**Powered arm for people who lost the whole arm**

**Who and why**
- For adults whose right arm was removed at the shoulder. Fitting centres need one complete powered arm, from body socket to hand, worked by muscle signals.

**Strength and movement**
- Lifts 4 kg in the hand, past a level forearm.
- Holds 11.3 kg on a level forearm, upper arm hanging, without using power.
- Elbow bends at least 120°, at 120°/s or faster when empty.
- Shoulder sets over at least 200° forward and back, in steps of 12° or finer, and 150° sideways. The wearer can free and fix the forward setting with a flat battery.
- Upper arm turns 80° each way.
- Wrist turns under power with no end position.
- Hand opens 90 mm, grips with 90 N and keeps its grip without power.

**Body and clothing**
- 3.5 kg at most, socket included.
- Elbow no wider than 85 mm, to pass a jacket sleeve.
- Matches the other arm: about 330 mm shoulder to elbow, 250 mm elbow to wrist.
- All-day wear, with sweat and light rain. What touches the skin comes out for washing.

**Must fit**
- Standard 50 mm prosthetic quick-disconnect wrist.
- 25 mm chest strap.
- 10.8 V supply, to suit the centres' chargers. The battery is changed with one hand, without tools, and may travel by air (UN 38.3).

**Making and cost**
- 50 arms a year.
- Parts and labour below €12,000 an arm.
- Built by a small precision-engineering workshop. It cannot lay up fibre laminates, and it will not buy tools that need thousands of parts to pay back.

**Design reasoning**

## What a load in the hand does to each joint

The palm sits 90 mm beyond the wrist, so 340 mm from the elbow.

- Lifting: 4 kg × 9.81 × 0.34 m = 13.3 N m. Forearm and hand add an estimated 2 to 3 N m, so the elbow needs about 16 N m.
- Holding: 111 N × 0.34 m = 38 N m, about 40 N m with the arm's own weight. The same moment reaches the shoulder.
- Wrist: its bearings stand 13.5 mm apart. The hand-side one sees 111 × 106.5 / 13.5 + 111 = 990 N.

## Which joints get a motor

| Choice | Taken | Rejected | Why |
|---|---|---|---|
| Shoulder | set by the wearer, then locked | motor | 4 kg on a straight arm asks 26 N m, twice the elbow's payload torque. The elbow's reducer, motor and brake already weigh 0.25 kg. A larger set and its housing would use up most of the mass margin and add cost |
| Shoulder lock | plungers between pins | friction disc | 40 N m at 25 mm radius and friction 0.15 needs 10.7 kN of squeeze |
| Elbow motor | in the forearm, with a belt | on the elbow axis | motor and brake are 35 mm long; 76 + 35 = 111 mm is too wide for the sleeve |
| Shells | printed nylon | injection moulding | a €10,000 mould spread over 50 arms is €200 a piece |

Elbow, wrist and grip are powered. Sideways raise and upper-arm turn are held by adjustable friction.

## A shoulder that locks every 10°

The rotor turns on two rows of 54 balls, 3 mm each, on a 53 mm circle. With the forearm turned outward, 40 N m tilts it. The worst ball takes about 4.4M/(D·Z·sin 45°) = 87 N. The races are cut straight into 7075, which saves separate steel rings, but stress there is estimated at 730 to 1,020 MPa. Under a ball, 7075 starts to yield at about 1.6 × 500 = 800 MPa, so the upper part of that range could dent it.

Thirty-six 2 mm pins give 10° steps. Six plungers enter between them, so 40 N m at 22 mm radius is 303 N each if evenly shared. Each pin is held at both ends: 303 / (2 × 3.14) = 48 MPa in shear.

A cam ring moves the plungers 1.8 mm. A small screw motor drives its puller 7.5 mm against a spring, and a push-push latch holds it open after one stroke and releases it after the next. Neither state uses power. A pull ring with 10 mm of travel works the same latch through a wire, so a flat battery does not trap the shoulder.

## An elbow 76 mm wide

A size 17 strain wave reducer, 120:1, fits inside the forearm's drum. A 26:12 belt brings the total to 260:1.

- Motor: 0.08 N m × 260 = 20.8 N m. About two thirds arrives, so 14 N m continuous and 18 N m at the current limit.
- Reducer: 24 N m continuous, 54 N m repeated.
- Brake: 0.18 N m × 260 = 47 N m before friction, which helps when holding. One of 0.15 N m would give 39 N m, and rely on that friction to hold 40 N m. The brake is estimated to slip at 72 N m, below the reducer's 86 N m limit; the slip is still to be measured.
- Bearings: a 6805 and a 6803, 50.8 mm apart.
- Fork: two dowels 18 mm apart carry 40 / 0.018 = 2.2 kN each into the drive-side ear.

## Carrying the hand through a nylon forearm

A milled frame runs from the drum to 122 mm. The front shell's bulkhead puts the hand's load onto its end. Beyond the seam the shell is a closed tube: at 170 mm from the elbow, 18.9 N m on about 4,600 mm³ gives 4 MPa. The split part around the battery is weaker, an estimated 18 MPa and 32 MPa at a few corners. PA12 breaks at about 48 MPa, so those corners need larger radii unless they survive repeated loading.

## Wrist and hand that hold when power stops

The wrist motor gives 0.55 × 40/18 = 1.2 N m before losses. A turning coaxial plug feeds the hand, so rotation has no end. The bought coupling slips at 2.2 N m and protects the gears.

In the hand, 1 N m × 72/18 × 40/14 = 11.4 N m, about 9.7 N m after losses. The fingers close 100 mm in 63°, or 91 mm per radian, so the pads press with 9.7 / 0.091 = 107 N on average. A link moves the thumb against the fingers. Roller back-stops hold both drives. A tolerance ring slips at 5 N m, about 150 N at the pads, so the hand can be forced open.

## Materials and processes at 50 a year

| Pieces | Material | Process, and what it asks |
|---|---|---|
| Socket frame, arm and forearm shells, covers, hand cores, guards | PA12 | powder printing; undercuts are free. The socket wall grows from 4 to 10 mm at the waist for stiffness |
| Liner, glove | silicone | moulding; both stretch over what they fit |
| Shoulder rings, yoke, elbow housing, ears, frame, trunnion | 7075-T6 | turning and milling |
| Wrist collar, hand base | 6061-T6 | turning and milling |
| Humeral plate | 7075-T6 | laser and bend, 20 mm inside radius |
| Levers, puller, shims, cup ring | stainless 304 | laser cutting; the puller is bent |
| Grip gears | 16MnCr5 | hobbing, case-hardening |
| Wrist pinion, clutch hub, pins | 42CrMo4 | turning; the pinion is hobbed |
| Cam ring, friction bush, link, wrist gear | phosphor bronze | turning, milling, laser or hobbing |

Bought: motors, reducer, brake, belt, bearings, latch, pull switch, electrodes, wrist coupling and a protected 10.8 V, 3,000 mAh pack. A finished pack can come with its transport certificate; one built here would need its own tests.

## Leads across moving joints

One eight-core cable passes through the shoulder's centre, then a guide in the yoke. A coil in the upper arm pays out when the arm is raised. At the elbow a flat loom rolls like a clock spring. One plug on the socket parts the arm from it.

## Assembly and service

1. Build the shoulder: plungers, balls, rotor and cap ring on its shim, then cam, plate and lock drive.
2. Build the elbow drive on its frame, tension the belt by sliding the motor, then fit ears, rear shell and control board.
3. Screw the wrist into the front shell, plug its leads and close the forearm. Then dowel and screw the elbow top between the ears.
4. Screw the shoulder to the socket, the upper arm to the yoke, and clamp on the elbow.
5. Couple the hand, roll on the glove and insert the battery.

The liner unbuttons from 13 studs, which also bares the mounting screws.

## Check against the brief

| Target | Verdict |
|---|---|
| Lift 4 kg | to be tested: about 16 N m lies above the 14 N m continuous rating and below the 18 N m peak, so only for short lifts |
| Hold 11.3 kg | missed with the hand sideways, else to be tested: the brake has 47 N m for the 40 N m, but the rear wrist bearing's 880 N is close to its static rating. Only with the palm up or down: turned sideways, the load hangs 25 mm off the wrist's axis, and its 2.8 N m slips the coupling. The ratchet must slip well above that, and the wrist's gears, motor gearbox and back-stop be sized for the torque at which it does |
| Elbow 120°, 120°/s | angle met, 140°; speed to be tested, 138°/s at the motor's no-load speed |
| Shoulder 200°, 12° steps, 150° | travel and steps met: 240°, 10°, 180°; the friction that holds the sideways setting is still to be worked out |
| Shoulder worked with a flat battery | pull force to be tested, estimated at 15 to 50 N under a raised arm |
| Upper arm 80° each way | met, 100° |
| Endless powered wrist | met |
| Hand 90 mm, 90 N, holds unpowered | opening met, 100 mm; force to be tested in the glove; back-stop holds |
| 3.5 kg | estimated 3.0 kg, to be weighed |
| Elbow 85 mm | met, 76 mm |
| Limb lengths | met, 334 and 250 mm |
| 50 mm wrist, 25 mm strap, 10.8 V | met: 50 mm collar with the usual coupling, 27 mm slots, 10.8 V pack |
| One-handed battery change | to be tested; the cover clip needs about 13 N |
| UN 38.3 | to be confirmed by the pack's supplier |
| Washable skin side | missed in part: the liner comes out, but the two electrodes stay in the socket and are wiped clean. They must unclip and unplug, and be sealed for washing |
| All-day wear | not shown: a day's current draw must be set against the pack's 3,000 mAh, and the socket worn for a day |
| Sweat and light rain | to be tested: lips and overlaps only, no rated seal |
| €12,000 | not costed; parts, labour and silicone moulds must be priced before release. Printed shells and an unpowered shoulder serve it. A liner mould for each torso shape works against it |

Weak spots: friction at the sideways joint is meant for the bare arm, not a payload on an outstretched one. Whether its M4 screw squeezes hard enough even for the bare arm is still to be worked out. The elbow brake has no hand release, so a dead battery leaves the elbow where it stands, even on a trapped finger. It needs one that the left hand can reach. How that lifts the brake's armature through the shell, and lets it shut again under a load, is to be worked out. The ball races need a load test first, and hardened steel rings if they dent.

Open points, not yet in the model that follows:

- The brake's hand release, wrist coupling and drive: these hold up the release, and draw on the 0.5 kg still in hand.
- Removable electrodes: these hold it up too, as no arm goes out without its socket.

design.py (build123d, millimetres) builds the pieces and their assembly, and ends with product, the parts list, where each made piece names the folder of its shop programs. Its other words: bodies: what moves as one, the first standing still; joins: how the copies of a body hold; joints: a tree, each at 0 in the pose drawn; stops: copies that meet at the end of a range; loops: pins that close a linkage; couples: gears, screws, belts and cables; followers: pushed along until they touch; springs: their two ends; cables: drawn only; order: each copy with the way it comes from, and how far; show: about six seconds of the product at work; stands: false if it is held, hung or bolted down; along: threaded on before the wire is fixed; pushed: stays until it is moved on; limbs: a latch, tab or flap that bends as part of its piece; carries: the load of its use; yearly: how many are made in a year; spec: the ratings, loads, sizes and flows of such a product; drives: what moves each axis; tools: tool points with their payload; unit: two parts of one bought reducer or screw; tolerances: datums, sizes and fits that matter, by piece. Part 1 of 5:

FILE: design.py
"""Powered right-arm prosthesis for shoulder disarticulation: socket, locking shoulder, upper arm, elbow, wrist and hand."""
import math
from functools import cache

from build123d import *


# ---------------------------------------------------------------- Skeleton
HEIGHT, HEADING = 144.4, -46
SWING, LIFT, TWIST, FLEX = 100, 0, -12, 71
SWING_RANGE, LIFT_RANGE, TWIST_RANGE, FLEX_RANGE = (-60, 180), (0, 180), (-100, 100), (-5, 135)
AXLE_OFF, AXLE_Z = 13, 28  # the abduction axle beside the swing axis and above the pad
SHELL_AT, SHELL_DROP, BEND = 56, 17, 10  # where the upper arm starts on the yoke, and its angle to it
UPPER_L = 225  # from there to the clamp's lower edge
AXIS_DOWN, AXIS_FORE = 51, 7  # the elbow axis below the clamp and in front of the twist axis
FOREARM_L, WRIST_D = 250, 50  # standard forearm, cut to length

# In the limbs x runs toward the hand, y forward and z outward; in the socket x runs forward, y up and z outward.
SOCKET = Pos(0, 0, HEIGHT) * Rot(0, 0, HEADING)
PAD_TILT = Pos(-2, -2, 1.5) * Rot(-1, 7, 0)  # the pad is turned toward the chest, as the fitter aligns it
PAD = SOCKET * PAD_TILT
ROTOR = PAD * Rot(0, 0, SWING - 90)
YOKE = ROTOR * Pos(-AXLE_OFF, 0, AXLE_Z) * Rot(0, -BEND - LIFT, 0)  # on its inner stop the arm lies parallel to the pad
SHELL_ON_YOKE = Pos(SHELL_AT, 0, -SHELL_DROP) * Rot(0, BEND, 0)
UPPER = YOKE * SHELL_ON_YOKE
COLLAR = UPPER * Pos(UPPER_L, 0, 0)
ELBOW = COLLAR * Rot(TWIST, 0, 0)
FORK = ELBOW * Pos(AXIS_DOWN, AXIS_FORE, 0)
FOREARM = FORK * Rot(0, 0, FLEX)
HAND = FOREARM * Pos(FOREARM_L, 0, 0)

UP = (Align.CENTER, Align.CENTER, Align.MIN)
CUT = Mode.SUBTRACT
ALONG_X = Location(Plane.YZ)  # lays a piece's z along the limb, with its x forward
FLIP = Rot(180, 0, 0)


# ---------------------------------------------------------------- Sculpted bodies
def section(x, y0, y1, z0, z1, back, front, mid):
    """The outline across X, widest at y = mid. back, front: 2 is an ellipse, 4 is nearly square."""
    points = []
    for k in range(32):
        c, s = math.cos(k * math.pi / 16 + 3.5), math.sin(k * math.pi / 16 + 3.5)
        n, reach = (front, y1 - mid) if c > 0 else (back, mid - y0)
        r = (abs(c) ** n + abs(s) ** n) ** (-1 / n)
        points.append(Vector(x, mid + reach * r * c, (z0 + z1) / 2 + (z1 - z0) / 2 * r * s))
    return Wire([Edge.make_spline(points, periodic=True, parameters=list(range(33)))])


def dome(row, depth):
    """Rows that close an end over that depth."""
    x, y0, y1, z0, z1, back, front, mid = row
    z = (z0 + z1) / 2
    return [(x + depth * (1 - math.sqrt(1 - f * f)), mid + (y0 - mid) * f, mid + (y1 - mid) * f, z + (z0 - z) * f, z + (z1 - z) * f, back, front, mid) for f in (0.15, 0.3, 0.45, 0.6, 0.75, 0.87, 0.95, 1)]


def even(rows, count=24):
    """Rows at even steps, on curves that pass through the given ones and never overshoot them."""
    steps = [math.hypot(b[0] - a[0], max(abs(v - u) for u, v in zip(a[1:5], b[1:5]))) for a, b in zip(rows, rows[1:])]
    rates = [[(v - u) / h for u, v in zip(a, b)] for a, b, h in zip(rows, rows[1:], steps)]
    slopes = [rates[0], *([2 * p * q / (p + q) if p * q > 0 else 0 for p, q in zip(a, b)] for a, b in zip(rates, rates[1:])), rates[-1]]
    out = []
    for i in range(count):
        s, k = i * sum(steps) / (count - 1), 0
        while k < len(steps) - 1 and s > steps[k]:
            s, k = s - steps[k], k + 1
        t, h = s / steps[k], steps[k]
        out.append([(1 + 2 * t) * (1 - t) ** 2 * a + t * (1 - t) ** 2 * h * p + t * t * (3 - 2 * t) * b + t * t * (t - 1) * h * q for a, b, p, q in zip(rows[k], rows[k + 1], slopes[k], slopes[k + 1])])
    return out


@cache
def body(rows, wall=0.0, start=0, end=0, at=(0, 0, 0, 0), count=24):
    """A smooth solid through rows (x, y0, y1, z0, z1, back, front, mid), or the room inside that wall.
    start, end: the depth of a dome there; an end without one stays open. at: (x, y, z, turn about z)."""
    rows = [(*r[:5], *(r[5:7] or (2, 2)), r[7] if len(r) > 7 else (r[1] + r[2]) / 2) for r in rows]
    near = [(rows[max(k - 1, 0)], rows[min(k + 1, len(rows) - 1)]) for k in range(len(rows))]
    rows = [(r[0], *(r[i] + wall * math.hypot(1, (b[i] - a[i]) / (b[0] - a[0])) * (1 if i % 2 else -1) for i in range(1, 5)), *r[5:]) for r, (a, b) in zip(rows, near)]
    for way, depth in ((1, start), (-1, end)):
        first, *rest = rows[::way]
        first = (first[0] + way * (wall if depth else -abs(wall) / 2), *first[1:])
        rows = ((dome(first, way * (depth - wall)) if depth else [first]) + rest)[::way]
    return Pos(*at[:3]) * Rot(0, 0, at[3]) * Solid.make_loft([section(*r) for r in even(rows, count)])


def turned(points, plane=Plane.XZ, axis=Axis.Z, mode=Mode.ADD):
    """Revolves an outline of (radius, height) or (radius, height, corner radius) into the piece being built."""
    return revolve(plane * outline(points), axis=axis, mode=mode)


def outline(points):
    """A face through corners (x, y) or (x, y, corner radius)."""
    face = Face(Wire.make_polygon([p[:2] for p in points]))
    for p in (p for p in points if len(p) > 2):
        face = face.fillet_2d(p[2], [min(face.vertices(), key=lambda v: math.hypot(v.X - p[0], v.Y - p[1]))])
    return face if face.normal_at().Z > 0 else -face


def slab(points, low, high, plane=Plane.XY, mode=Mode.ADD):
    """Extrudes an outline between two heights into the piece being built."""
    return extrude(plane.offset(low) * (outline(points) if isinstance(points, list) else points), amount=high - low, dir=plane.z_dir, mode=mode)


def polar(radius, angle):
    return radius * math.cos(math.radians(angle)), radius * math.sin(math.radians(angle))


def beside(point, radius, angle):
    return tuple(a + b for a, b in zip(point, polar(radius, angle)))


def circle_of(radius, count, first=0):
    return [polar(radius, first + k * 360 / count) for k in range(count)]


def facing(origin, z_dir, x_dir=(1, 0, 0)):
    return Plane(origin=origin, x_dir=x_dir, z_dir=z_dir)


def radial(angle, radius, z):
    """Looks out from the axis."""
    return facing((*polar(radius, angle), z), (*polar(1, angle), 0), (0, 0, 1))


def rods(d, low, high, spots=((0, 0),), plane=Plane.XY, mode=Mode.ADD):
    """Round bosses between two heights."""
    with BuildSketch(mode=Mode.PRIVATE) as rounds:
        with Locations(*spots):
            Circle(d / 2)
    return slab(rounds.sketch, low, high, plane, mode)


def holes(d, low, high, spots=((0, 0),), plane=Plane.XY):
    return rods(d, low, high, spots, plane, CUT)


def block(x0, x1, y0, y1, r=0):
    return [(x, y, r) if r else (x, y) for x, y in ((x0, y0), (x1, y0), (x1, y1), (x0, y1))]


def brick(x0, x1, y0, y1, z0, z1):
    return Solid.make_box(x1 - x0, y1 - y0, z1 - z0, Plane((x0, y0, z0)))


def slot(a, b, width):
    """A face with round ends about two points."""
    with BuildSketch(mode=Mode.PRIVATE) as shape:
        SlotCenterPoint(((a[0] + b[0]) / 2, (a[1] + b[1]) / 2), b, width)
    return shape.sketch


def arc_slot(radius, first, last, width):
    with BuildSketch(mode=Mode.PRIVATE) as shape:
        SlotArc(Edge.make_three_point_arc(polar(radius, first), polar(radius, (first + last) / 2), polar(radius, last)), width)
    return shape.sketch


PITCH = {1.6: 0.35, 2: 0.4, 2.5: 0.45, 3: 0.5, 4: 0.7, 5: 0.8}
PRESS = 0.01  # interference of the bearings in their housings and on their journals
DOWEL_SEAT, DOWEL_M6, DOWEL_SLIP = {2: 2, 3: 2.99, 4: 3.99, 5: 4.99, 6: 5.99}, 0.01, 0.03  # reamed holes; the pins are at their upper limit
CLEAR = {1.6: 1.7, 2: 2.4, 2.5: 2.9, 3: 3.4, 4: 4.5, 5: 5.5}


def drilled(profile, spots, plane):
    """Cuts a turned shape, which hangs below the plane, at each spot."""
    tool = Solid.revolve(Plane.XZ * outline(profile), 360, Axis.Z)
    return add([plane * (Pos(*spot) * tool) for spot in spots], mode=CUT)


def tapped(d, depth, spots, plane):
    """Blind threads into the plane; a flat-bottomed core hole goes two pitches further."""
    core, floor = (d - PITCH[d]) / 2, depth + 2 * PITCH[d]
    return drilled([(0, 0), (d / 2, 0), (d / 2, -depth), (core, -depth), (core, -floor), (0, -floor)], spots, plane)


def reamed(d, depth, spots, plane):
    """Blind seats for pressed dowels; the pilot hole goes a little further."""
    r, pilot = DOWEL_SEAT[d] / 2, d / 2 - 0.1
    return drilled([(0, 0), (r, 0), (r, -depth), (pilot, -depth), (pilot, -depth - 0.7), (0, -depth - 0.7)], spots, plane)


def sunk(d, depth, spots, plane):
    """Clearance holes with the countersink of ISO 10642."""
    head, r = 1.12 * d, CLEAR[d] / 2
    return drilled([(0, 0), (head, 0), (r, r - head), (r, -depth), (0, -depth)], spots, plane)


def spur(module, teeth, shift=0.0, backlash=0.06):
    """Involute teeth of 20 degrees, the first on +x."""
    pitch = module * teeth / 2
    base, tip, root = pitch * math.cos(math.radians(20)), pitch + (1 + shift) * module, pitch - (1.25 - shift) * module
    involute = lambda r: math.tan(a := math.acos(min(base / r, 1))) - a
    half = lambda r: math.degrees((module * (math.pi / 2 + 2 * shift * math.tan(math.radians(20))) - backlash) / (2 * pitch) + involute(pitch) - involute(r) + 0.1 * module / r * (r == root))
    edges = []
    for k in range(teeth):
        flank = [[polar(r, k * 360 / teeth + side * half(r)) for r in (root, pitch, tip)] for side in (-1, 1)]
        edges += [Edge.make_three_point_arc(*flank[0]), Edge.make_line(flank[0][2], flank[1][2]), Edge.make_three_point_arc(*flank[1][::-1]), Edge.make_line(flank[1][0], polar(root, (k + 1) * 360 / teeth - half(root)))]
    return Face(Wire(edges))


def corners_on(piece, radius):
    """The upright edges where an arm leaves a disc."""
    return [e for e in piece.edges().filter_by(Axis.Z) if abs(math.hypot(e.center().X, e.center().Y) - radius) < 0.01 and abs(e.center().Y) > 0.01]


def largest(shape):
    return max(shape.solids(), key=lambda s: s.volume)


# ---------------------------------------------------------------- Standard parts
def key_socket(d, top, depth):
    slab([polar(0.29 * d if d > 1 else d, 60 * k) for k in range(6)], top - depth, top, mode=CUT)


def shank(d, length, top=0):
    return [(d / 2, top), (d / 2, 0.12 * d - length), (0.38 * d, -length), (0, -length)]


@cache
def make_cap_screw(d, length):
    head = {1.6: 3, 2: 3.8, 2.5: 4.5, 3: 5.5, 4: 7}[d] / 2
    with BuildPart() as screw:
        turned([(0, d), (head - 0.1 * d, d), (head, 0.9 * d), (head, 0), *shank(d, length)])
        key_socket(1.55 * d, d, 0.55 * d)
    return screw.part


@cache
def make_button_screw(d, length):
    head = 0.95 * d
    with BuildPart() as screw:
        turned([(0, 0.55 * d), (0.62 * head, 0.55 * d, 0.5 * d), (head, 0.13 * d), (head, 0), *shank(d, length)])
        key_socket(1.2 * d, 0.55 * d, 0.35 * d)
    return screw.part


@cache
def make_sunk_screw(d, length):
    with BuildPart() as screw:
        turned([(0, 0), (1.12 * d, 0), *shank(d, length, -0.62 * d)])
        key_socket(1.2 * d, 0, 0.4 * d)
    return screw.part


@cache
def make_set_screw(d, length):
    with BuildPart() as screw:
        turned([(0, 0), *shank(d, length)])
        key_socket(d, 0, 0.45 * d)
    return screw.part


@cache
def make_pan_screw(d, length, point=0.0):
    head, high = 0.95 * d, 0.8 * d
    with BuildPart() as screw:
        turned([(0, high), (0.85 * head, high, 0.3 * d), (head, 0.3 * d), (head, 0), *([(d / 2, 0), (d / 2, point - length), (0.1 * d, -length), (0, -length)] if point else shank(d, length))])
        for a, b in ((0.5 * d, 0.1 * d), (0.1 * d, 0.5 * d)):
            slab(block(-a, a, -b, b), 0.3 * d, high, mode=CUT)
    return screw.part


def make_tapping_screw(d, length):
    return make_pan_screw(d, length, 0.8 * d)


@cache
def make_dowel(d, length):
    with BuildPart() as pin:
        Cylinder((d + DOWEL_M6) / 2, length, align=UP)
        chamfer(pin.edges().filter_by(GeomType.CIRCLE), 0.1 * d)
    return pin.part


@cache
def make_sleeve(bore, outside, length, edge=0.0):
    with BuildPart() as sleeve:
        Cylinder(outside / 2, length, align=UP)
        if edge:
            chamfer(sleeve.edges().filter_by(GeomType.CIRCLE), edge)
        Hole(bore / 2)
    return sleeve.part


def make_inner_ring(bore, outside, width):
    return make_sleeve(bore, bore + 0.32 * (outside - bore), width)


def make_outer_ring(bore, outside, width):
    return make_sleeve(bore + 0.34 * (outside - bore), outside, width, 0.3)


# ---------------------------------------------------------------- Skin
# The torso, from the ribs up: height, inner and outer side
TORSO = ((-250, -180, -34, -79, 100, 2, 2.2, -130), (-190, -180, -32, -80, 100, 2, 2.2, -130), (-130, -180, -23, -80, 98, 2, 2.1, -130), (-80, -180, -11, -73, 98, 2, 2, -130),
         (-30, -180, -6, -70, 99, 2, 2, -130), (10, -180, -6, -77, 98, 2, 2.1, -130), (45, -180, -11, -83, 90, 2, 2.1, -130), (72, -178, -25, -77, 80, 2, 2.1, -130),
         (95, -174, -51, -69, 66, 2, 2.1, -130), (111, -168, -82, -56, 50, 2, 2, -130), (123, -158, -110, -38, 30, 2, 2, -130))
SWELL = {-250: 1, -190: 2, -130: 6, -80: 6, -30: 2}
UPRIGHT = Location(Plane(origin=(0, 0, 0), x_dir=(0, 1, 0), z_dir=(1, 0, 0)))
UPPER_ARM = ((-6, -22, 22, -6, 26, 2.6, 2.6), (2, -31, 28, -20, 31, 2.6, 2.6), (16, -36, 34, -29, 36, 2.5, 2.5), (45, -40, 40, -37, 40, 2.3, 2.3), (90, -40, 39, -40, 40, 2.1, 2.1), (140, -38, 38, -38, 38), (185, -35.5, 35.5, -35.5, 35.5), (215.5, -35, 35, -35, 35))
FACET_Z = 6  # the flat on the upper arm, above the yoke's middle plane
ARMPIT = [(-30, 1), (56, 1, 25), (114, -48), (-30, -48)]  # lets the hanging arm swing past the socket and the actuator
NECK = ((0, -37, 37, -37, 37), (3, -37, 36.8, -37, 37), (8, -37, 32, -37, 37, 2, 2.1, 0), (15, -36.8, 26, -36.8, 36.8, 2, 2.4, 0), (26, -36, 25, -36.4, 36.4, 2, 2.8, 2), (38, -33, 25, -36, 36, 2.1, 3, 5), (52, -22, 25, -35, 35, 2.4, 3, 7))
DRUM_R, DRUM_EDGE_R, DRUM_W = 33, 30, 24  # the forearm's drum: in the middle, at its edges, half its width
CAP_R, CAP_Z = 24, 38
FORE = ((0, -32, 4, -26, 26, 3, 3, -10), (18, -33.5, 12, -32, 32, 3.6, 4, -10), (36, -34.5, 16, -35, 35, 4.2, 4, -10), (60, -34.5, 20, -36, 36, 4.4, 3.4, -10), (85, -34.5, 28, -36, 36, 4.4, 2.7, -10), (112, -34.5, 34, -35.5, 35.5, 4.4, 2.3, -10),
        (135, -33.5, 32, -34, 34, 3.9, 2.2, -8), (160, -30.5, 28.5, -30.5, 30.5, 2.4, 2.1, -3), (185, -28.5, 27.5, -28, 28, 2, 2, 0), (215, -26, 26, -26, 26), (FOREARM_L, -25, 25, -25, 25))
PALM = ((-74, -33, 33, -33, 33), (-45, -29.7, 29.7, -29.7, 29.7), (-15, -28, 28, -28, 28), (6, -27.5, 29, -29, 29.5, 2.1, 2.1), (26, -26.5, 29.5, -33, 36.5, 2.4, 2.3), (50, -26.5, 26, -38.5, 39, 2.8, 2.5),
        (74, -26, 20, -41, 39, 3, 3.1), (92, -24, 14, -40.5, 38.5, 3, 3.2), (108, -21.5, 9, -38.5, 37.5, 3, 3.2), (123, -17.5, 5, -35.5, 35.5, 2.9, 2.9))
PALM_END = 9
# Digits from the root out: x, y and z of the middle, half the depth, half the width, and the heading
FINGERS = (((70, -4, 23, 12, 9, 0), (100, -4, 26.5, 12.5, 10.3, 0), (122, -3, 27.5, 11.8, 9.7, 6), (142, 0.5, 27, 10.3, 9, 11), (158, 4.5, 26.3, 8.5, 8, 14)),
           ((70, -7, 8, 11, 9, 0), (100, -8, 8.5, 12, 10, 0), (126, -8.5, 8.5, 11.3, 8.8, 3), (146, -3, 8.3, 10, 8.5, 21), (161, 5, 8, 8.3, 7.8, 30)),
           ((70, -7, -9, 11, 9, 0), (100, -9, -10, 11.5, 10, 0), (124, -10, -10, 10.8, 8.8, 3), (143, -5, -10, 9.5, 8.3, 21), (158, 3, -10, 8, 7.5, 30)),
           ((70, -7, -25, 10, 8, 0), (96, -10, -28.5, 10.5, 9.5, 0), (116, -10.5, -28.5, 10, 8.7, 4), (132, -7, -28.3, 8.8, 7.8, 17), (145, -2, -28, 7.5, 7, 22)))
THUMB = ((56, -2, 14.5, 36, 16.5, 84), (52, 10, 16.5, 42, 20, 84), (48.5, 22, 17.5, 37, 19, 83), (54.5, 35.5, 16.5, 24, 15, 77), (64.5, 49.5, 15, 15.5, 12, 62), (74, 62, 15, 12.5, 10.5, 52), (84.5, 70.5, 15.5, 10.3, 9, 44), (91.5, 75.5, 16, 8.3, 7.8, 42))


@cache
def digit(rows, wall=0.0):
    """A finger or thumb through oval sections, with a round tip."""
    rows = [(x, y, z, a - wall, b - wall, heading) for x, y, z, a, b, heading in rows]
    x, y, z, a, b, heading = rows[-1]
    tip = [(x + dx, y + dy, z, a * f, b * f, heading) for f in (0.95, 0.87, 0.75, 0.6, 0.45, 0.3, 0.15) for dx, dy in [polar(a * math.sqrt(1 - f * f), heading)]]
    return Solid.make_loft([Pos(x, y, z) * Rot(0, 0, heading) * section(0, -a, a, -b, b, 2.1, 2.1, 0) for x, y, z, a, b, heading in even(rows + tip, 32)])


@cache
def hand_skin(wall=0.0, digits=(THUMB, *FINGERS)):
    hand = body(PALM, wall, end=PALM_END, count=32)
    for rows in digits:
        hand = hand.fuse(digit(rows, wall))
    return hand


@cache
def drum(wall=0.0):
    with BuildPart() as barrel:
        with BuildSketch(Plane.XZ):
            with BuildLine():
                r, w = DRUM_EDGE_R - wall, DRUM_W + wall
                ThreePointArc((r, -w), (DRUM_R - wall, 0), (r, w))
                Polyline((r, w), (0, w), (0, -w), (r, -w))
            make_face()
        revolve(axis=Axis.Z)
    return barrel.part


@cache
def cap(wall=0.0):
    with BuildPart() as cheek:
        turned([(0, DRUM_W + 0.5 - wall), (DRUM_EDGE_R - 0.5 - wall, DRUM_W + 0.5 - wall), (CAP_R - wall, CAP_Z - wall, 6 - wall), (0, CAP_Z - wall)])
    return cheek.part


# ---------------------------------------------------------------- Socket
FRAME_T, LINER_T, LINER_GAP = 4, 3, 0.15
RIM = 7  # the liner shows this far beyond the frame
# The liner's edge: over the shoulder, down the chest, round the ribs and up the shoulder blade
TRIM = ((-20, 111, -90), (3, 101, -62), (28, 89, -54), (53, 80, -66), (75, 60, -93), (88, 29, -110), (91, -6, -96), (77, -47, -58), (54, -79, -34), (46, -100, -30), (48, -119, -36), (62, -129, -48), (77, -137, -67),
        (85, -159, -83), (81, -199, -72), (66, -214, -56), (38, -214, -42), (-6, -209, -39), (-43, -204, -57), (-62, -196, -84), (-70, -178, -104), (-71, -150, -106), (-64, -131, -82), (-50, -130, -56),
        (-31, -130, -39), (-20, -118, -31), (-16, -102, -27), (-19, -82, -24), (-26, -62, -26), (-41, -44, -40), (-56, -31, -68), (-69, -8, -104), (-78, 26, -122), (-73, 67, -122), (-49, 101, -108))
PAD_R, PAD_T, WIRE_HOLE = 33, 4, 15
RING_D, RING_T, MOUNT_R = 57, 3, 23
SLEEVE_D, SLEEVE_L = 10, 5  # sleeves take the screws' squeeze, and key the plate to the pad
LOCK_TURN = 70  # the actuator's direction on the pad
ON_PAD = PAD_TILT * Rot(0, 0, LOCK_TURN)
LOCK = SOCKET * ON_PAD
MOUNT_SPOTS = circle_of(MOUNT_R, 4)
ELECTRODE_SITES = ((74, 18, -70), (-68, 18, -84))  # on chest and shoulder blade
ELECTRODE_L, ELECTRODE_W, ELECTRODE_T = 27, 18, 5
# Studs on the frame button into the liner, with their heads sunk in it
STUD_SITES = ((-18, 92, -66), (46, 62, -50), (76, -16, -56), (-54, 74, -94), (-50, -12, -52), (42, -44, -18), (-6, -58, -14), (15, -112, -22), (68, -156, -58), (58, -194, -52), (6, -192, -36), (-48, -184, -66), (-46, -148, -54))
STUD_NECK, STUD_HEAD, STUD_SEAT, STRAP_SITES, STRAP_SLOT = 6, 11, 1.6, ((88, 13, -91), (-74, 27, -105)), (27, 3)
SWITCH_SITE, SWITCH_WAY = (66, -25, -29), (0.54, 0.42, -0.73)
LEAD_WAY, SWITCH_LEAD_WAY, LEAD_D, CABLE_BUSH = (-58, -38), (-20, -35), 1.4, (6, 8, 4)  # the bush passes the leads' plugs
SOCKET_BOARD_WAY, SOCKET_BOARD_SCREWS, SOCKET_BOARD_WASHER = 135, [(22.5, -7.5), (22.5, 7.5)], 0.5
SOCKET_PORTS = {"arm": (10.9, -3.6), "back": (10.4, 6.6), "chest": (22.5, 0), "switch": (16.9, -6.9), "sensor": (16.9, 0), "motor": (16.9, 6.6)}
ON_RING = Rot(0, 0, -SOCKET_BOARD_WAY)
RING_TAPS = [tuple((ON_RING * Pos(*screw)).position)[:2] for screw in SOCKET_BOARD_SCREWS]


@cache
def torso(depth):
    return UPRIGHT * body(TORSO, depth)


@cache
def frame_skin():
    return UPRIGHT * body(tuple((height, inner, outer + SWELL.get(height, 0), *rest) for height, inner, outer, *rest in TORSO))


@cache
def on_torso(point, way=(0, 1, 0), swollen=False):
    """The plane that touches the plain wall's outside near that point, or the swollen wall's."""
    skin = max((frame_skin() if swollen else torso(0)).faces(), key=lambda f: f.area)
    spot = skin.closest_points(point)[0]
    normal = skin.normal_at(spot)
    return Plane(spot, Vector(way) - normal * normal.dot(Vector(way)), normal)


def trimmed(shell, inset, lean=0.0):
    """The part of a torso shell inside the trim line. The cut leans in by that much a millimetre from the frame's inner face."""
    spots = []
    for before, point, after in zip(TRIM[-1:] + TRIM, TRIM, TRIM[1:] + TRIM):
        seat = on_torso(point)
        inward = (Vector(after) - Vector(before)).cross(seat.z_dir).normalized()
        spots.append((seat.origin + inward * (inset + lean * FRAME_T), seat.z_dir + inward * lean))
    steps = [0]
    for a, b in zip(TRIM, TRIM[1:] + TRIM):
        steps.append(steps[-1] + math.dist(a, b))
    rails = [Edge.make_spline([p + n * h for p, n in spots], periodic=True, parameters=steps) for h in (12 if lean else 5, -12)]
    parts = shell.split(Face.make_surface_from_curves(*rails), keep=Keep.ALL)
    return min(parts, key=lambda s: -s.bounding_box().min.Z)


def on_inside(site):
    """On the frame's inner face, looking at the wearer."""
    skin = max(torso(FRAME_T).faces(), key=lambda f: f.area)
    spot = skin.closest_points(site)[0]
    return Plane(spot, z_dir=-skin.normal_at(spot))


def electrode_seat(site):
    return on_torso(site).offset(0.8 - FRAME_T)


def electrode_outline(play=0.0):
    return block(-ELECTRODE_L / 2 - play, ELECTRODE_L / 2 + play, -ELECTRODE_W / 2 - play, ELECTRODE_W / 2 + play, 3)


@cache
def make_socket_frame():
    wall = trimmed(frame_skin() - torso(FRAME_T), RIM - 0.5, 0.3)
    pad = PAD_TILT * Solid.revolve(Plane.XZ * outline([(0, 0), (PAD_R, 0, 1.5), (PAD_R + 1, -8, 25), (PAD_R + 9, -24), (PAD_R + 9, -38), (0, -38)]), 360, Axis.Z) - torso(FRAME_T / 2)
    with BuildPart() as frame:
        add(wall)
        add(largest(pad))
        slab(block(-13, 13, -5, 5, 2), -2.5, 0.4, on_torso(SWITCH_SITE, SWITCH_WAY, True))
        holes(RING_D + 1, -40, -PAD_T, plane=Plane(ON_PAD))
        holes(WIRE_HOLE, -PAD_T, 0, plane=Plane(ON_PAD))
        holes(SLEEVE_D + 0.1, -PAD_T, 0, MOUNT_SPOTS, Plane(ON_PAD))
        holes(4, -PAD_T, 1 - PAD_T, [(x, -y) for x, y in RING_TAPS], Plane(ON_PAD))  # room for the tips of the board's screws
        for end in (LEAD_WAY, SWITCH_LEAD_WAY):  # ways for the leads of lock and switch
            slab(slot((0, 0), polar(PAD_R + 3, math.degrees(math.atan2(end[1], end[0]))), 3.6), -2, 0, Plane(ON_PAD), CUT)
        for site in ELECTRODE_SITES:
            slab(electrode_outline(0.3), -5, 0, electrode_seat(site), CUT)
            x, y, z = electrode_seat(site).origin
            add(Solid.extrude(slot((0, 0), (x, y), 3).face(), (0, 0, z - 12)) & torso(FRAME_T - LEAD_D - 0.5), mode=CUT)  # way for its lead
        for site in STRAP_SITES:
            slab(slot((-STRAP_SLOT[0] / 2 + 1.5, 0), (STRAP_SLOT[0] / 2 - 1.5, 0), STRAP_SLOT[1]), -FRAME_T - 2, 2, on_torso(site), CUT)
        neck, head, under = STUD_NECK / 2, STUD_HEAD / 2, LINER_GAP + STUD_SEAT
        stud = Solid.revolve(Plane.XZ * outline([(0, -1), (neck, -1), (neck, under), (head, under), (head, under + 1.2, 0.8), (0, under + 1.2)]), 360, Axis.Z)
        add([on_inside(site) * stud for site in STUD_SITES])
    return frame.part


@cache
def make_liner():
    wall = trimmed(torso(FRAME_T + LINER_GAP) - torso(FRAME_T + LINER_GAP + LINER_T), 0)
    with BuildPart() as liner:
        add(wall)
        for site in ELECTRODE_SITES:
            slab(electrode_outline(0.1), -9, 1, electrode_seat(site), CUT)
        for site in STUD_SITES:
            holes(STUD_NECK + 0.1, -1, LINER_T + 1, plane=on_inside(site))
            holes(STUD_HEAD + 0.6, LINER_GAP + STUD_SEAT - 0.05, LINER_T + 2, plane=on_inside(site))
    return liner.part


def make_mounting_ring():
    with BuildPart() as ring:
        rods(RING_D, 0, RING_T)
        holes(26, 0, RING_T)
        sunk(4, RING_T, MOUNT_SPOTS, Plane.XY.offset(RING_T))
        holes(2.5, 0, RING_T, RING_TAPS)  # M2.5
    return ring.part


def make_socket_board():  # gathers the five leads of the socket into the arm's cable, whose plug parts the arm from the socket
    with BuildPart() as board:
        slab(block(7, 26.5, -11, 11, 3), 0, BOARD_T)
        holes(2.7, 0, BOARD_T, SOCKET_BOARD_SCREWS)
    return board.part


def make_electrode():
    with BuildPart() as electrode:
        slab(electrode_outline(), 0, ELECTRODE_T)
        for x in (-9, 0, 9):
            slab(block(x - 2.5, x + 2.5, -6, 6, 2), ELECTRODE_T, ELECTRODE_T + 0.8)
    return electrode.part


SWITCH_L, SWITCH_Z, RING_AT, PULL_RING_D, PULL_RING_WIRE = 26, 3.2, 17, 19, 1.7
PULL, WIRE_D, CONDUIT_D, SLIDER_END = 10, 0.8, 2.2, -8  # the ring's travel, and its Bowden cable
ON_SLIDER = Plane.YZ.shift_origin((0, 0, SWITCH_Z))


def make_pull_switch():  # has a return spring of its own, and makes after 1.5 mm
    with BuildPart() as switch:
        slab(block(-SWITCH_L / 2, SWITCH_L / 2, -4.5, 4.5, 2), 0, 6)
        fillet(switch.edges().group_by(Axis.Z)[-1], 1.5)
        holes(CONDUIT_D + 0.1, -SWITCH_L / 2, 3 - SWITCH_L / 2, plane=ON_SLIDER)
        holes(WIRE_D + 0.3, -SWITCH_L / 2, SLIDER_END, plane=ON_SLIDER)
        holes(4, SLIDER_END - 0.1, SLIDER_END + 2.1 + PULL, plane=ON_SLIDER)
        holes(2.6, SLIDER_END, SWITCH_L / 2, plane=ON_SLIDER)
    return switch.part


def make_pull_slider():  # a short pull calls the lock's motor; a full one works the lock through the wire, without power
    with BuildPart() as slider:
        rods(2.4, SLIDER_END, RING_AT, plane=ON_SLIDER)
        rods(3.8, SLIDER_END, SLIDER_END + 2, plane=ON_SLIDER)
        rods(5.4, -1.4, 1.4, [(RING_AT, SWITCH_Z)], Plane.XZ)
        holes(2.8, -2, 2, [(RING_AT, SWITCH_Z)], Plane.XZ)
    return slider.part


def make_pull_ring():
    with BuildPart() as ring:
        Torus((PULL_RING_D - PULL_RING_WIRE) / 2, PULL_RING_WIRE / 2)
    return ring.part


# ---------------------------------------------------------------- Shoulder swing and lock; heights are from the pad
PLATE_T, PLATE_R = 4, 31
PLATE_DOWEL, PLATE_DOWELS = 4, [polar(24, a) for a in (45, 135)]
BALL_D, BALLS, RACE_R, RACE_Z = 3, 54, 26.5, (10.5, 15.5)
RACE = BALL_D / 2 + 0.02
STATOR_D, STATOR_FLOOR, STATOR_TOP, HUB_R, HUB_TOP = 61, RACE_Z[0] - RACE, 15.1, 19.7, 15.3
CAP_RING_D, CAP_RING_LOW, CAP_RING_TOP, SHIM_T = 65, 6, 19.5, 0.3
ROTOR_R, ROTOR_LOW, ROTOR_CEILING, ROTOR_TOP, ROTOR_HOLE = RACE_R - RACE, 9.5, 15.5, 21.5, 12
PINS, PIN_R, PIN_D, PIN_L, PIN_GROOVE = 36, 22, 2, 8, (11.5, ROTOR_CEILING)
# A spring turns the cam ring, which drives six plungers between the rotor's pins. The motor's nut, or the pull ring's nipple, draws the puller against it and goes home again.
# A push-push latch holds the puller out after one stroke and lets it back after the next, so either can lock or free the shoulder, whatever the other did last.
PLUNGERS, PLUNGER_W, PLUNGER_LOW, PLUNGER_T, PLUNGER_WAY_END = 6, 5, 11.7, 3.6, 7.2
CAM_OUT, CAM_IN, CAM_TURN, CAM_BORE, CAM_D, CAM_PIN_R = 14.5, 12.7, 30, 18.2, 33.6, 14.5
CAM_RAMP = ((CAM_OUT + 0.05, 4), (13.8, 14), (CAM_IN - 0.05, 24))  # radius and turn. A dwell before it holds the plungers out, and one after it gives the latch its overtravel
CAM_LOW, CAM_SLOT_DEPTH, CAM_PIN_DEPTH = PLATE_T + 0.05, 3.5, 2.4
CAM_T = PLUNGER_LOW - CAM_LOW  # the plungers lie on it
CAM_PIN = polar(CAM_PIN_R, 270 - CAM_TURN / 2)
STROKE = -2 * CAM_PIN[0]
LOST_MOTION, LATCHED = PULL - STROKE, 6.2  # the ring's travel before its nipple meets the puller, and where the latch holds the puller
SWING_STOP_D, SWING_STOP_R, SWING_STOP_AT, SWING_STOP_TOP, SWING_GROOVE_DEPTH = 5, 15, 270, 18.5, 3.3
STOP_IN_ROTOR = SWING_STOP_AT + LOCK_TURN + 90
SWING_GROOVE = (SWING_STOP_R, STOP_IN_ROTOR - SWING_RANGE[1], STOP_IN_ROTOR - SWING_RANGE[0], SWING_STOP_D + 0.1)
LUG_R, LUG_W, TAB_W, TAB_END, SLIT = 7, 19, 7.2, -24.7, (28.4, 29.5)
AXLE_D, BUSH_D, FRICTION_X, FRICTION_DEPTH, TAB_TOP = 8, 10, -20.9, 7.5, AXLE_Z + LUG_R
REST_X, REST_W = (14, 22), 14  # the inner stop, under the humeral plate
# One sheathed cable crosses the shoulder. As the arm is raised it wraps a groove on the lug's rounding, beside the friction screw
CABLE_D, LANE, LANE_W, LANE_END, LINED_BORE, STATOR_BUSH_LOW = 2.8, 6.3, 3.2, 125, 10, 0.5
LANE_LEAVES = beside((-AXLE_OFF, AXLE_Z), LUG_R, LANE_END)
BOX_X, BOX_Y, BOX_TOP, BOX_ROOF = (-78, -20), (-51, -14), 17, 15.2
BOX_SCREWS, BOX_LUG_SCREW, BOX_LUG_TOP = ((-71.5, -43), (-16, -34.5)), (-35.5, -5), 6
LOCK_MOTOR, LOCK_NUT_AT, LOCK_NUT_T, LOCK_NUT_W = (-48, -23, 9), 2, 4, 10  # its front face
MOTOR_PLATE, LOCK_MOTOR_SCREWS, TERMINAL, TERMINALS = (15, 10, 1.5), [(-4.5, 0), (4.5, 0)], (0.4, 1.8, 3), (-4, 4)
MOTOR_ROOF = PLATE_T + MOTOR_PLATE[1] + 0.25  # clears the motor and its plate, so that the box always seats on the shoulder plate
PULLER_T, PULLER_R, PULLER_BAR, PULLER_TAB, PULLER_TAB_TOP, PULLER_END = 2, 2, (-18.5, -10.5), (-48.3, -18), 14.8, 14
PULLER_BACK = LOCK_MOTOR[0] + LOCK_NUT_AT + LOCK_NUT_T
PULLER_HEEL = PULLER_BACK + PULLER_T + PULLER_R
PULLER = [(PULLER_END, PULLER_BAR[1], 2.5), (PULLER_HEEL + 4, PULLER_BAR[1], 2), (PULLER_HEEL, PULLER_TAB[1]), (PULLER_HEEL, PULLER_TAB[0]), (-32, PULLER_TAB[0], 2), (-32, -29, 4), (-21.5, PULLER_BAR[0], 4), (PULLER_END, PULLER_BAR[0], 2.5)]
PULLER_WAY = [(PULLER_END + STROKE + 0.1, PULLER_BAR[1] + 0.15, 2), (PULLER_HEEL + 3.7, PULLER_BAR[1] + 0.15, 2), (PULLER_HEEL - 0.2, PULLER_TAB[1] + 0.6, 1), (PULLER_BACK - 1.5, PULLER_TAB[1] + 0.6, 1.6), (PULLER_BACK - 1.5, PULLER_TAB[0] - 0.15, 1.6), (STROKE - 31.8, PULLER_TAB[0] - 0.15, 1.6),
              (STROKE - 31.8, -29.2, 3), (STROKE - 21.3, PULLER_BAR[0] - 0.15, 3), (PULLER_END + STROKE + 0.1, PULLER_BAR[0] - 0.15, 2)]
WIRE_AT, LATCH_AT, LOCK_MAGNET_AT = (-43.8, 10.5), (-34.5, 12.3), (-34.5, 8.1)  # y and z of the release wire with the spring round it, of the latch and of the magnet
NIPPLE, LOCK_MAGNET, LATCH_CASE, LATCH_STEM, LATCH_NECK = (5, 4), (4, 10), (12.5, 7, 6), 3, 2
LOCK_SPRING_D, LOCK_SPRING_WIRE, LOCK_SPRING_COILS, LOCK_SPRING_FREE, LOCK_SPRING_X = 9, 0.8, 7, 25, (PULLER_BACK + PULLER_T, BOX_X[1] - 2)  # 6.5 N locked, 13.5 N at the stroke's end
LOCK_SPRING_L = LOCK_SPRING_X[1] - LOCK_SPRING_X[0]
LATCH_X, NIPPLE_X = PULLER_BACK + PULLER_T + STROKE + 0.2, PULLER_BACK - LOST_MOTION - NIPPLE[1]
LOCK_SENSOR_AT = (PULLER_BACK - 3.6, LOCK_MAGNET_AT[0] - 4, LOCK_MAGNET_AT[1])  # its lead's end, its back and its middle


def make_shoulder_plate():
    with BuildPart() as plate:
        rods(2 * PLATE_R, 0, PLATE_T)
        slab([(-77.5, -50.5, 5), (-20.5, -50.5, 2), (-20.5, -39.5, 3.2), (-11.5, -39, 4), (-11.5, -1), (-40, -1, 3), (-40, -14.5, 3), (-77.5, -14.5, 5)], 0, PLATE_T)
        fillet(corners_on(plate, PLATE_R), 2.6)
        slab(PULLER_WAY, PLATE_T - PULLER_T - 0.1, PLATE_T, mode=CUT)
        holes(WIRE_HOLE, 0, PLATE_T)
        holes(CLEAR[4], 0, PLATE_T, MOUNT_SPOTS)
        holes(SLEEVE_D + 0.05, 0, SLEEVE_L - PAD_T, MOUNT_SPOTS)
        holes(DOWEL_SEAT[PLATE_DOWEL], 0, PLATE_T, PLATE_DOWELS)
        holes(CABLE_BUSH[1] + 0.05, 0, PLATE_T, [LEAD_WAY])
        holes(3, 0, PLATE_T, [*BOX_SCREWS, BOX_LUG_SCREW])  # M3
    return plate.part


STATOR_THREAD, RECESS, RECESS_TOP = 8, (CAM_BORE - 0.1, CAM_D + 0.4), PLUNGER_LOW + 0.1
STATOR_OUTSIDE = [(STATOR_D / 2, PLATE_T), (STATOR_D / 2, STATOR_THREAD - 2), (STATOR_D / 2 - 0.8, STATOR_THREAD - 2), (STATOR_D / 2 - 0.8, STATOR_THREAD), (STATOR_D / 2, STATOR_THREAD), (STATOR_D / 2, STATOR_TOP - 0.7), (STATOR_D / 2 - 0.7, STATOR_TOP)]


def make_shoulder_stator():
    with BuildPart() as stator:
        turned([(ROTOR_HOLE / 2, PLATE_T), *STATOR_OUTSIDE, (RACE_R + RACE, STATOR_TOP), (RACE_R + RACE, STATOR_FLOOR, BALL_D / 2), (HUB_R, STATOR_FLOOR, BALL_D / 2), (HUB_R, HUB_TOP), (ROTOR_HOLE / 2, HUB_TOP)])
        turned(block(RECESS[0] / 2, RECESS[1] / 2, PLATE_T, RECESS_TOP), mode=CUT)
        for k in range(PLUNGERS):  # the ways end short of the bore, which keeps sweat and rain out of the lock
            slab(block(PLUNGER_WAY_END, HUB_R + 3, -PLUNGER_W / 2, PLUNGER_W / 2, 1.6), PLUNGER_LOW, HUB_TOP, Plane(Rot(0, 0, k * 360 / PLUNGERS)), CUT)
        rods(SWING_STOP_D, HUB_TOP, SWING_STOP_TOP, [polar(SWING_STOP_R, SWING_STOP_AT)])
        holes(4, PLATE_T, STATOR_FLOOR + 1, MOUNT_SPOTS)  # M4
        holes(PLATE_DOWEL + DOWEL_SLIP, PLATE_T, STATOR_FLOOR + 1, PLATE_DOWELS)
    return stator.part


CAP_RING_BORE, CAP_RING_ROOF, CAP_RING_STEP = ROTOR_R + 0.3, RACE_Z[1] + RACE, STATOR_TOP + SHIM_T
SPANNER_AT, SPANNER_W, SPANNER_H = (45, 225), 5, 1.8  # notches for a hook spanner
CAP_RING_OUTSIDE = [(CAP_RING_D / 2 - 0.4, CAP_RING_LOW), (CAP_RING_D / 2, CAP_RING_LOW + 0.4), (CAP_RING_D / 2, CAP_RING_TOP, 5), (CAP_RING_BORE, CAP_RING_TOP)]


def make_cap_ring():  # is screwed tight on a shim, whose thickness sets the balls' play
    with BuildPart() as ring:
        turned([(STATOR_D / 2, CAP_RING_LOW), *CAP_RING_OUTSIDE, (CAP_RING_BORE, CAP_RING_ROOF), (RACE_R + RACE, CAP_RING_ROOF, BALL_D / 2), (RACE_R + RACE, CAP_RING_STEP + 0.1), (RACE_R + RACE + 0.1, CAP_RING_STEP), (STATOR_D / 2 + 0.1, CAP_RING_STEP), (STATOR_D / 2 + 0.1, CAP_RING_STEP - 2), (STATOR_D / 2, CAP_RING_STEP - 2)])
        for angle in SPANNER_AT:
            slab(block(RACE_R, CAP_RING_D, -SPANNER_W / 2, SPANNER_W / 2), CAP_RING_LOW, CAP_RING_LOW + SPANNER_H, Plane(Rot(0, 0, angle)), CUT)
    return ring.part


def make_race_shim():
    with BuildPart() as shim:
        rods(STATOR_D - 0.2, 0, SHIM_T)
        holes(2 * (RACE_R + RACE) + 0.5, 0, SHIM_T)
    return shim.part


FLANGE_R, FLANGE_Z, ROTOR_BORE_R, GROOVE_R = RACE_R + 1.1, (RACE_Z[0] + RACE, RACE_Z[1] - RACE), HUB_R + 0.3, PIN_R + 1.6
PIN_SPOTS = circle_of(PIN_R, PINS, 180 / PINS)
SIDE = facing((0, 0, 0), (0, -1, 0))  # x and z of a piece, seen from behind


def rest_height(x):
    """The underside of the humeral plate over the rotor, with the arm on its inner stop."""
    return AXLE_Z + (x + AXLE_OFF) * math.tan(math.radians(BEND)) + (YOKE_LOW - HUMERAL_T) / math.cos(math.radians(BEND))


def make_shoulder_rotor():
    with BuildPart() as rotor:
        turned([(0, ROTOR_CEILING), (GROOVE_R, ROTOR_CEILING), (GROOVE_R, PIN_GROOVE[0]), (ROTOR_BORE_R, PIN_GROOVE[0]), (ROTOR_BORE_R, ROTOR_LOW + 0.4), (ROTOR_BORE_R + 0.4, ROTOR_LOW), (ROTOR_R, ROTOR_LOW),
                (ROTOR_R, FLANGE_Z[0], BALL_D / 2), (FLANGE_R, FLANGE_Z[0]), (FLANGE_R, FLANGE_Z[1]), (ROTOR_R, FLANGE_Z[1], BALL_D / 2), (ROTOR_R, ROTOR_TOP), (0, ROTOR_TOP)])
        slab([(-AXLE_OFF - LUG_R, ROTOR_TOP), (-AXLE_OFF + LUG_R, ROTOR_TOP), (-AXLE_OFF + LUG_R, TAB_TOP, LUG_R - 0.01), (-AXLE_OFF - LUG_R, TAB_TOP)], -LUG_W / 2, LUG_W / 2, SIDE)
        slab([(TAB_END, -TAB_W / 2), (-AXLE_OFF - LUG_R, -LUG_W / 2), (-AXLE_OFF - LUG_R, LUG_W / 2), (TAB_END, TAB_W / 2)], ROTOR_TOP, TAB_TOP)
        slab([*((x, ROTOR_TOP) for x in REST_X), *((x, rest_height(x)) for x in REST_X[::-1])], -REST_W / 2, REST_W / 2, SIDE)
        ramp = outline([(-AXLE_OFF, AXLE_Z), LANE_LEAVES, beside(LANE_LEAVES, 9, LANE_END + 90), (TAB_END, TAB_TOP + 1), (-AXLE_OFF, TAB_TOP + 1)])
        slab(ramp - Pos(-AXLE_OFF, AXLE_Z) * Face(Wire.make_circle(LUG_R)), -LANE - LANE_W / 2, LANE_W / 2 - LANE, SIDE, CUT)
        holes(BUSH_D, -LUG_W / 2, LUG_W / 2, [(-AXLE_OFF, AXLE_Z)], SIDE)
        slab(block(-ROTOR_R - 1, -AXLE_OFF, -LUG_W, LUG_W), *SLIT, mode=CUT)
        holes(CLEAR[4], SLIT[0], TAB_TOP, [(FRICTION_X, 0)])
        tapped(4, FRICTION_DEPTH, [(FRICTION_X, 0)], Plane.XY.offset(SLIT[0]))
        holes(ROTOR_HOLE, ROTOR_CEILING, ROTOR_TOP)
        reamed(PIN_D, PIN_L, PIN_SPOTS, facing((0, 0, ROTOR_LOW), (0, 0, -1)))
        slab(arc_slot(*SWING_GROOVE), ROTOR_CEILING, ROTOR_CEILING + SWING_GROOVE_DEPTH, mode=CUT)
    return rotor.part


PLUNGER_BODY, PLUNGER_NOSE, PLUNGER_HALF, PLUNGER_SEAT, PLUNGER_PIN_L = (10, HUB_R - 0.1), PIN_R + 0.6, PLUNGER_W / 2 - 0.05, 2.75, 6
PLUNGER_TAPER, PLUNGER_FLANK, PLUNGER_POINT = 25, 0.74, 0.4  # the load helps the flanks out, so the ring frees the raised arm with 15 to 50 N; the point finds the gap


def make_plunger():
    flank = lambda x: (x, PLUNGER_FLANK + (PIN_R - x) * math.tan(math.radians(PLUNGER_TAPER)))
    half = [(PLUNGER_BODY[0], PLUNGER_HALF, 1.7), (PLUNGER_BODY[1], PLUNGER_HALF), (*flank(PLUNGER_BODY[1] + 1), 1.3), flank(PLUNGER_NOSE - PLUNGER_POINT), (PLUNGER_NOSE, 0.05)]
    with BuildPart() as plunger:
        slab([*((p[0], -p[1], *p[2:]) for p in half), *half[::-1]], 0, PLUNGER_T)
        holes(PIN_D - 0.2, 0, PLUNGER_T, [(CAM_OUT, 0)])
        holes(PIN_D + DOWEL_SLIP, 0, PLUNGER_SEAT, [(CAM_OUT, 0)])  # the pin is set to this step in retaining compound, since the hard steel would crack at a press fit
    return plunger.part


def cam_slots():
    width, ramp = PIN_D + 0.2, Edge.make_three_point_arc(*(polar(r, -turn) for r, turn in CAM_RAMP))
    (outer, start), _, (inner, end) = CAM_RAMP
    dwells = arc_slot(outer, -start, 0, width), arc_slot(inner, -CAM_TURN, -end, width)
    with BuildSketch(mode=Mode.PRIVATE) as slots:
        with PolarLocations(0, PLUNGERS):
            SlotArc(ramp, width)
            add(dwells)
    return slots.sketch

def make_cam_ring():
    with BuildPart() as cam:
        add(make_sleeve(CAM_BORE, CAM_D, CAM_T, 0.3))
        slab(cam_slots(), CAM_T - CAM_SLOT_DEPTH, CAM_T, mode=CUT)
        reamed(PIN_D, CAM_PIN_DEPTH, [(CAM_PIN[0], -CAM_PIN[1])], facing((0, 0, 0), (0, 0, -1)))
    return cam.part


PULLER_SLOT = ((CAM_PIN[0], CAM_PIN[1] + 0.3), (CAM_PIN[0], -CAM_PIN_R - 0.3), PIN_D + 0.2)
PULLER_LOW, PULLER_HOLE, NOTCH_W = PLATE_T - PULLER_T - 0.1, 4, LATCH_NECK + 0.2


def make_puller():
    low, high, front = PULLER_LOW, PULLER_LOW + PULLER_T, PULLER_BACK + PULLER_T
    with BuildPart() as puller:
        slab(PULLER, low, high)
        slab([(PULLER_HEEL + 1, low), (PULLER_HEEL + 1, high), (front, high, PULLER_R), (front, PULLER_TAB_TOP), (PULLER_BACK, PULLER_TAB_TOP), (PULLER_BACK, low, PULLER_R + PULLER_T)], -PULLER_TAB[1], -PULLER_TAB[0], SIDE)
        slab(slot(*PULLER_SLOT), low, high, mode=CUT)
        holes(PULLER_HOLE, PULLER_BACK, front, [LOCK_MOTOR[1:]], Plane.YZ)
        for y, z in (LATCH_AT, WIRE_AT):  # the latch's neck and the wire drop in as the box is put on
            slab(slot((y, z), (y, PULLER_TAB_TOP + 1), NOTCH_W), PULLER_BACK, front, Plane.YZ, CUT)
    return puller.part


LOCK_NUT, NUT_NOTCH = block(-LOCK_NUT_W / 2, LOCK_NUT_W / 2, -4, BOX_ROOF - 0.2 - LOCK_MOTOR[2], 0.5), 3.6


def make_lock_nut():  # only pushes the puller; the box's roof keeps it from turning
    with BuildPart() as nut:
        slab(LOCK_NUT, 0, LOCK_NUT_T)
        holes(3, 0, LOCK_NUT_T)  # M3
        holes(NUT_NOTCH, 0, LOCK_NUT_T, LOCK_MOTOR_SCREWS)
    return nut.part


def make_lock_spring():
    return make_sleeve(LOCK_SPRING_D - 2 * LOCK_SPRING_WIRE, LOCK_SPRING_D, LOCK_SPRING_L)


def make_lock_sensor():  # the magnet slides past it from one pole to the other, so its field tells the puller's place over the whole stroke
    with BuildPart() as sensor:
        slab(block(0, 3, 0, 1.5), -2, 2)
    return sensor.part


def make_latch_case():  # its heart cam stays undrawn
    length, width, height = LATCH_CASE
    with BuildPart() as case:
        slab(block(-width / 2, width / 2, -height / 2, height / 2), 0, length)
        slab(block(*[side * (LATCH_STEM / 2 + 0.1) for side in (-1, 1, -1, 1)]), 0, length - 0.8, mode=CUT)
    return case.part


def make_latch_slider():  # its neck lies in the notch of the puller's tab
    square, tab = block(*[side * LATCH_STEM / 2 for side in (-1, 1, -1, 1)]), PULLER_BACK - LATCH_X
    with BuildPart() as slider:
        slab(square, tab + PULLER_T + 0.05, LATCH_CASE[0] - 1 - STROKE)
        rods(LATCH_NECK, tab - 0.05, tab + PULLER_T + 0.05)
        slab(square, tab - 1.25, tab - 0.05)
    return slider.part


FERRULE_D, FERRULE_L, FERRULE_SEAT, CONDUIT_SEAT = 4, 8, 2.2, 5


def make_ferrule():
    with BuildPart() as ferrule:
        add(make_sleeve(WIRE_D + 0.3, FERRULE_D, FERRULE_L, 0.3))
        holes(CONDUIT_D + 0.1, FERRULE_L - CONDUIT_SEAT, FERRULE_L)
    return ferrule.part


def make_nipple():  # swaged on the wire, behind the puller's tab
    return make_sleeve(WIRE_D, *NIPPLE, 0.3)


def make_actuator_box():
    x, y, z = LOCK_MOTOR
    rear, magnet_end = x - LOCK_MOTOR_L - TERMINAL[2] - 1.5, PULLER_BACK - LOCK_MAGNET[1] - 1.5

    def room(x0, x1, middle, width, top):
        slab(block(x0, x1, middle - width / 2, middle + width / 2), PLATE_T, top, mode=CUT)
    with BuildPart() as box:
        slab([(BOX_X[0], BOX_Y[0], 5.5), (BOX_X[1], BOX_Y[0], 1.5), (BOX_X[1], -39.5, 1), (-11.5, -39, 4), (-11.5, BOX_Y[1]), (BOX_X[0], BOX_Y[1], 5.5)], PLATE_T, BOX_TOP)
        slab([(-40.5, BOX_Y[1] - 1), (-25, BOX_Y[1] - 1), (-25, -0.5), (-40.5, -0.5, 3.5)], PLATE_T, BOX_LUG_TOP)
        slab([(-62, -25, 3), (-62, BOX_Y[0]), (-23, BOX_Y[0]), (-23, -25)], BOX_TOP, BOX_TOP + 0.6)  # step over the puller
        slab([(-58.5, -50.5, 1), (-21, -50.5, 1), (-21, -36, 1), (-58.5, -36, 1), (-58.5, -40.5), (-57, -40.5), (-57, -45), (-58.5, -45)], BOX_TOP, BOX_TOP + 2.2)  # hump over the spring
        slab(block(-59, -58, BOX_Y[0], BOX_Y[0] + 0.6), PLATE_T, BOX_TOP - 2, mode=CUT)  # seam down the side
        holes(CAP_RING_D + 1.2, PLATE_T, BOX_TOP + 3)
        room(x - LOCK_MOTOR_L - 0.1, x, y, 12.2, MOTOR_ROOF)  # rooms for the motor and its plate, all open to the underside
        room(x - 0.05, x + MOTOR_PLATE[2] + 0.1, y, MOTOR_PLATE[0] + 0.3, MOTOR_ROOF)
        room(rear, x + LOCK_SCREW_L + 1, y, 5.2, z + 2.6)
        slab([(rear, y + 5.2, 1), (rear, -38, 1), (-67, -38), (-67, -49), (magnet_end, -49), (magnet_end, y - 8), (x - 16, y - 8), (x - 16, y + 5.2)], PLATE_T, MOTOR_ROOF, mode=CUT)  # for terminals and leads
        room(x, PULLER_BACK, y, 12.2, z + 2)  # for the screws' heads, the nut and the puller's tab
        room(x + MOTOR_PLATE[2], PULLER_BACK, y, LOCK_NUT_W + 0.6, BOX_ROOF)
        slab(block(PULLER_BACK - 0.1, PULLER_HEEL + STROKE + 0.2, PULLER_TAB[0] - 0.3, PULLER_TAB[1] + 0.3), PLATE_T, BOX_ROOF, mode=CUT)
        slab(block(magnet_end - 1, PULLER_BACK, LOCK_SENSOR_AT[1] - 0.05, LOCK_MAGNET_AT[0] + 2.3), PLATE_T, LOCK_MAGNET_AT[1] + 2.25, mode=CUT)  # for magnet and sensor
        room(PULLER_BACK - 1.5, PULLER_BACK, LATCH_AT[0], LATCH_STEM + 0.6, BOX_ROOF)  # for the latch
        room(LATCH_X - 0.1, LATCH_X + LATCH_CASE[0] + 0.05, LATCH_AT[0], LATCH_CASE[1] + 0.2, LATCH_AT[1] + LATCH_CASE[2] / 2 + 0.05)
        holes(NIPPLE[0] + 0.5, NIPPLE_X - 0.1, PULLER_BACK, [WIRE_AT], Plane.YZ)  # for the nipple and the spring
        room(*LOCK_SPRING_X, WIRE_AT[0], LOCK_SPRING_D + 0.6, BOX_ROOF + 0.1)
        rods(LOCK_SPRING_D - 2 * LOCK_SPRING_WIRE - 0.5, LOCK_SPRING_X[1] - 1.8, LOCK_SPRING_X[1], [WIRE_AT], Plane.YZ)  # seat of the spring
        holes(1.8, LOCK_SPRING_X[1] - 2, BOX_X[1], [WIRE_AT], Plane.YZ)
        holes(FERRULE_D + 0.1, BOX_X[1] - FERRULE_SEAT, BOX_X[1], [WIRE_AT], Plane.YZ)
        holes(CLEAR[3], PLATE_T, BOX_TOP + 3, [*BOX_SCREWS, BOX_LUG_SCREW])
    return box.part


def make_lock_motor():  # N20 gear motor
    thick, wide, long = TERMINAL
    with BuildPart() as motor:
        slab(block(-6, 6, -5, 5), -9, 0)
        slab(block(-6, 6, -5, 5, 3), -LOCK_MOTOR_L, -9)
        rods(4, -LOCK_MOTOR_L - 1.5, 0.8)
        for x in TERMINALS:
            slab(block(x - thick / 2, x + thick / 2, -wide / 2, wide / 2), -LOCK_MOTOR_L - long, -LOCK_MOTOR_L)
        holes(3.05, -6, 0.8)
        holes(1.6, -LOCK_MOTOR_THREAD, 0, LOCK_MOTOR_SCREWS)
    return motor.part


def make_motor_plate():  # its ends lie in slots of the box, and take the screw's thrust
    width, height, thickness = MOTOR_PLATE
    with BuildPart() as plate:
        slab(block(-width / 2, width / 2, -height / 2, height / 2, 0.5), 0, thickness)
        holes(4.1, 0, thickness)
        holes(CLEAR[1.6], 0, thickness, LOCK_MOTOR_SCREWS)
    return plate.part


LOCK_MOTOR_L, LOCK_MOTOR_THREAD, LOCK_SCREW_L = 24, 2.2, 15


def make_lock_screw():  # the motor's M3 threaded shaft
    with BuildPart() as shaft:
        rods(3, -6, LOCK_SCREW_L)
    return shaft.part


# ---------------------------------------------------------------- Abduction; the yoke's origin is on the axle
YOKE_W, EARS_W, YOKE_L, YOKE_LOW, YOKE_TOP, EAR_R = 35, 41, 52.2, -2.5, 4, 6.2
HEEL = (8, (AXLE_Z - ROTOR_TOP) / math.cos(math.radians(BEND)) - 8 * math.tan(math.radians(BEND)))  # lands on the rotor when the arm is fully raised
YOKE_SCREWS = [(26.5 + 10.5 * k, y) for y in (-12, 12) for k in range(3)]
YOKE_BORE, AXLE_PINS, CHANNEL_W, CHANNEL_TOP = AXLE_D + 0.03, [(0, -15), (0, 15)], 5.6, 1.6
EAR_FLUTES, FLUTE_D = [(-3.6, 8.2), (3.8, 8.4)], 6  # they leave three ridges on each ear
HUMERAL_L, HUMERAL_W, HUMERAL_T, HUMERAL_START, HUMERAL_BEND, HUMERAL_R = 137, 32, 4, 21, 56, 20
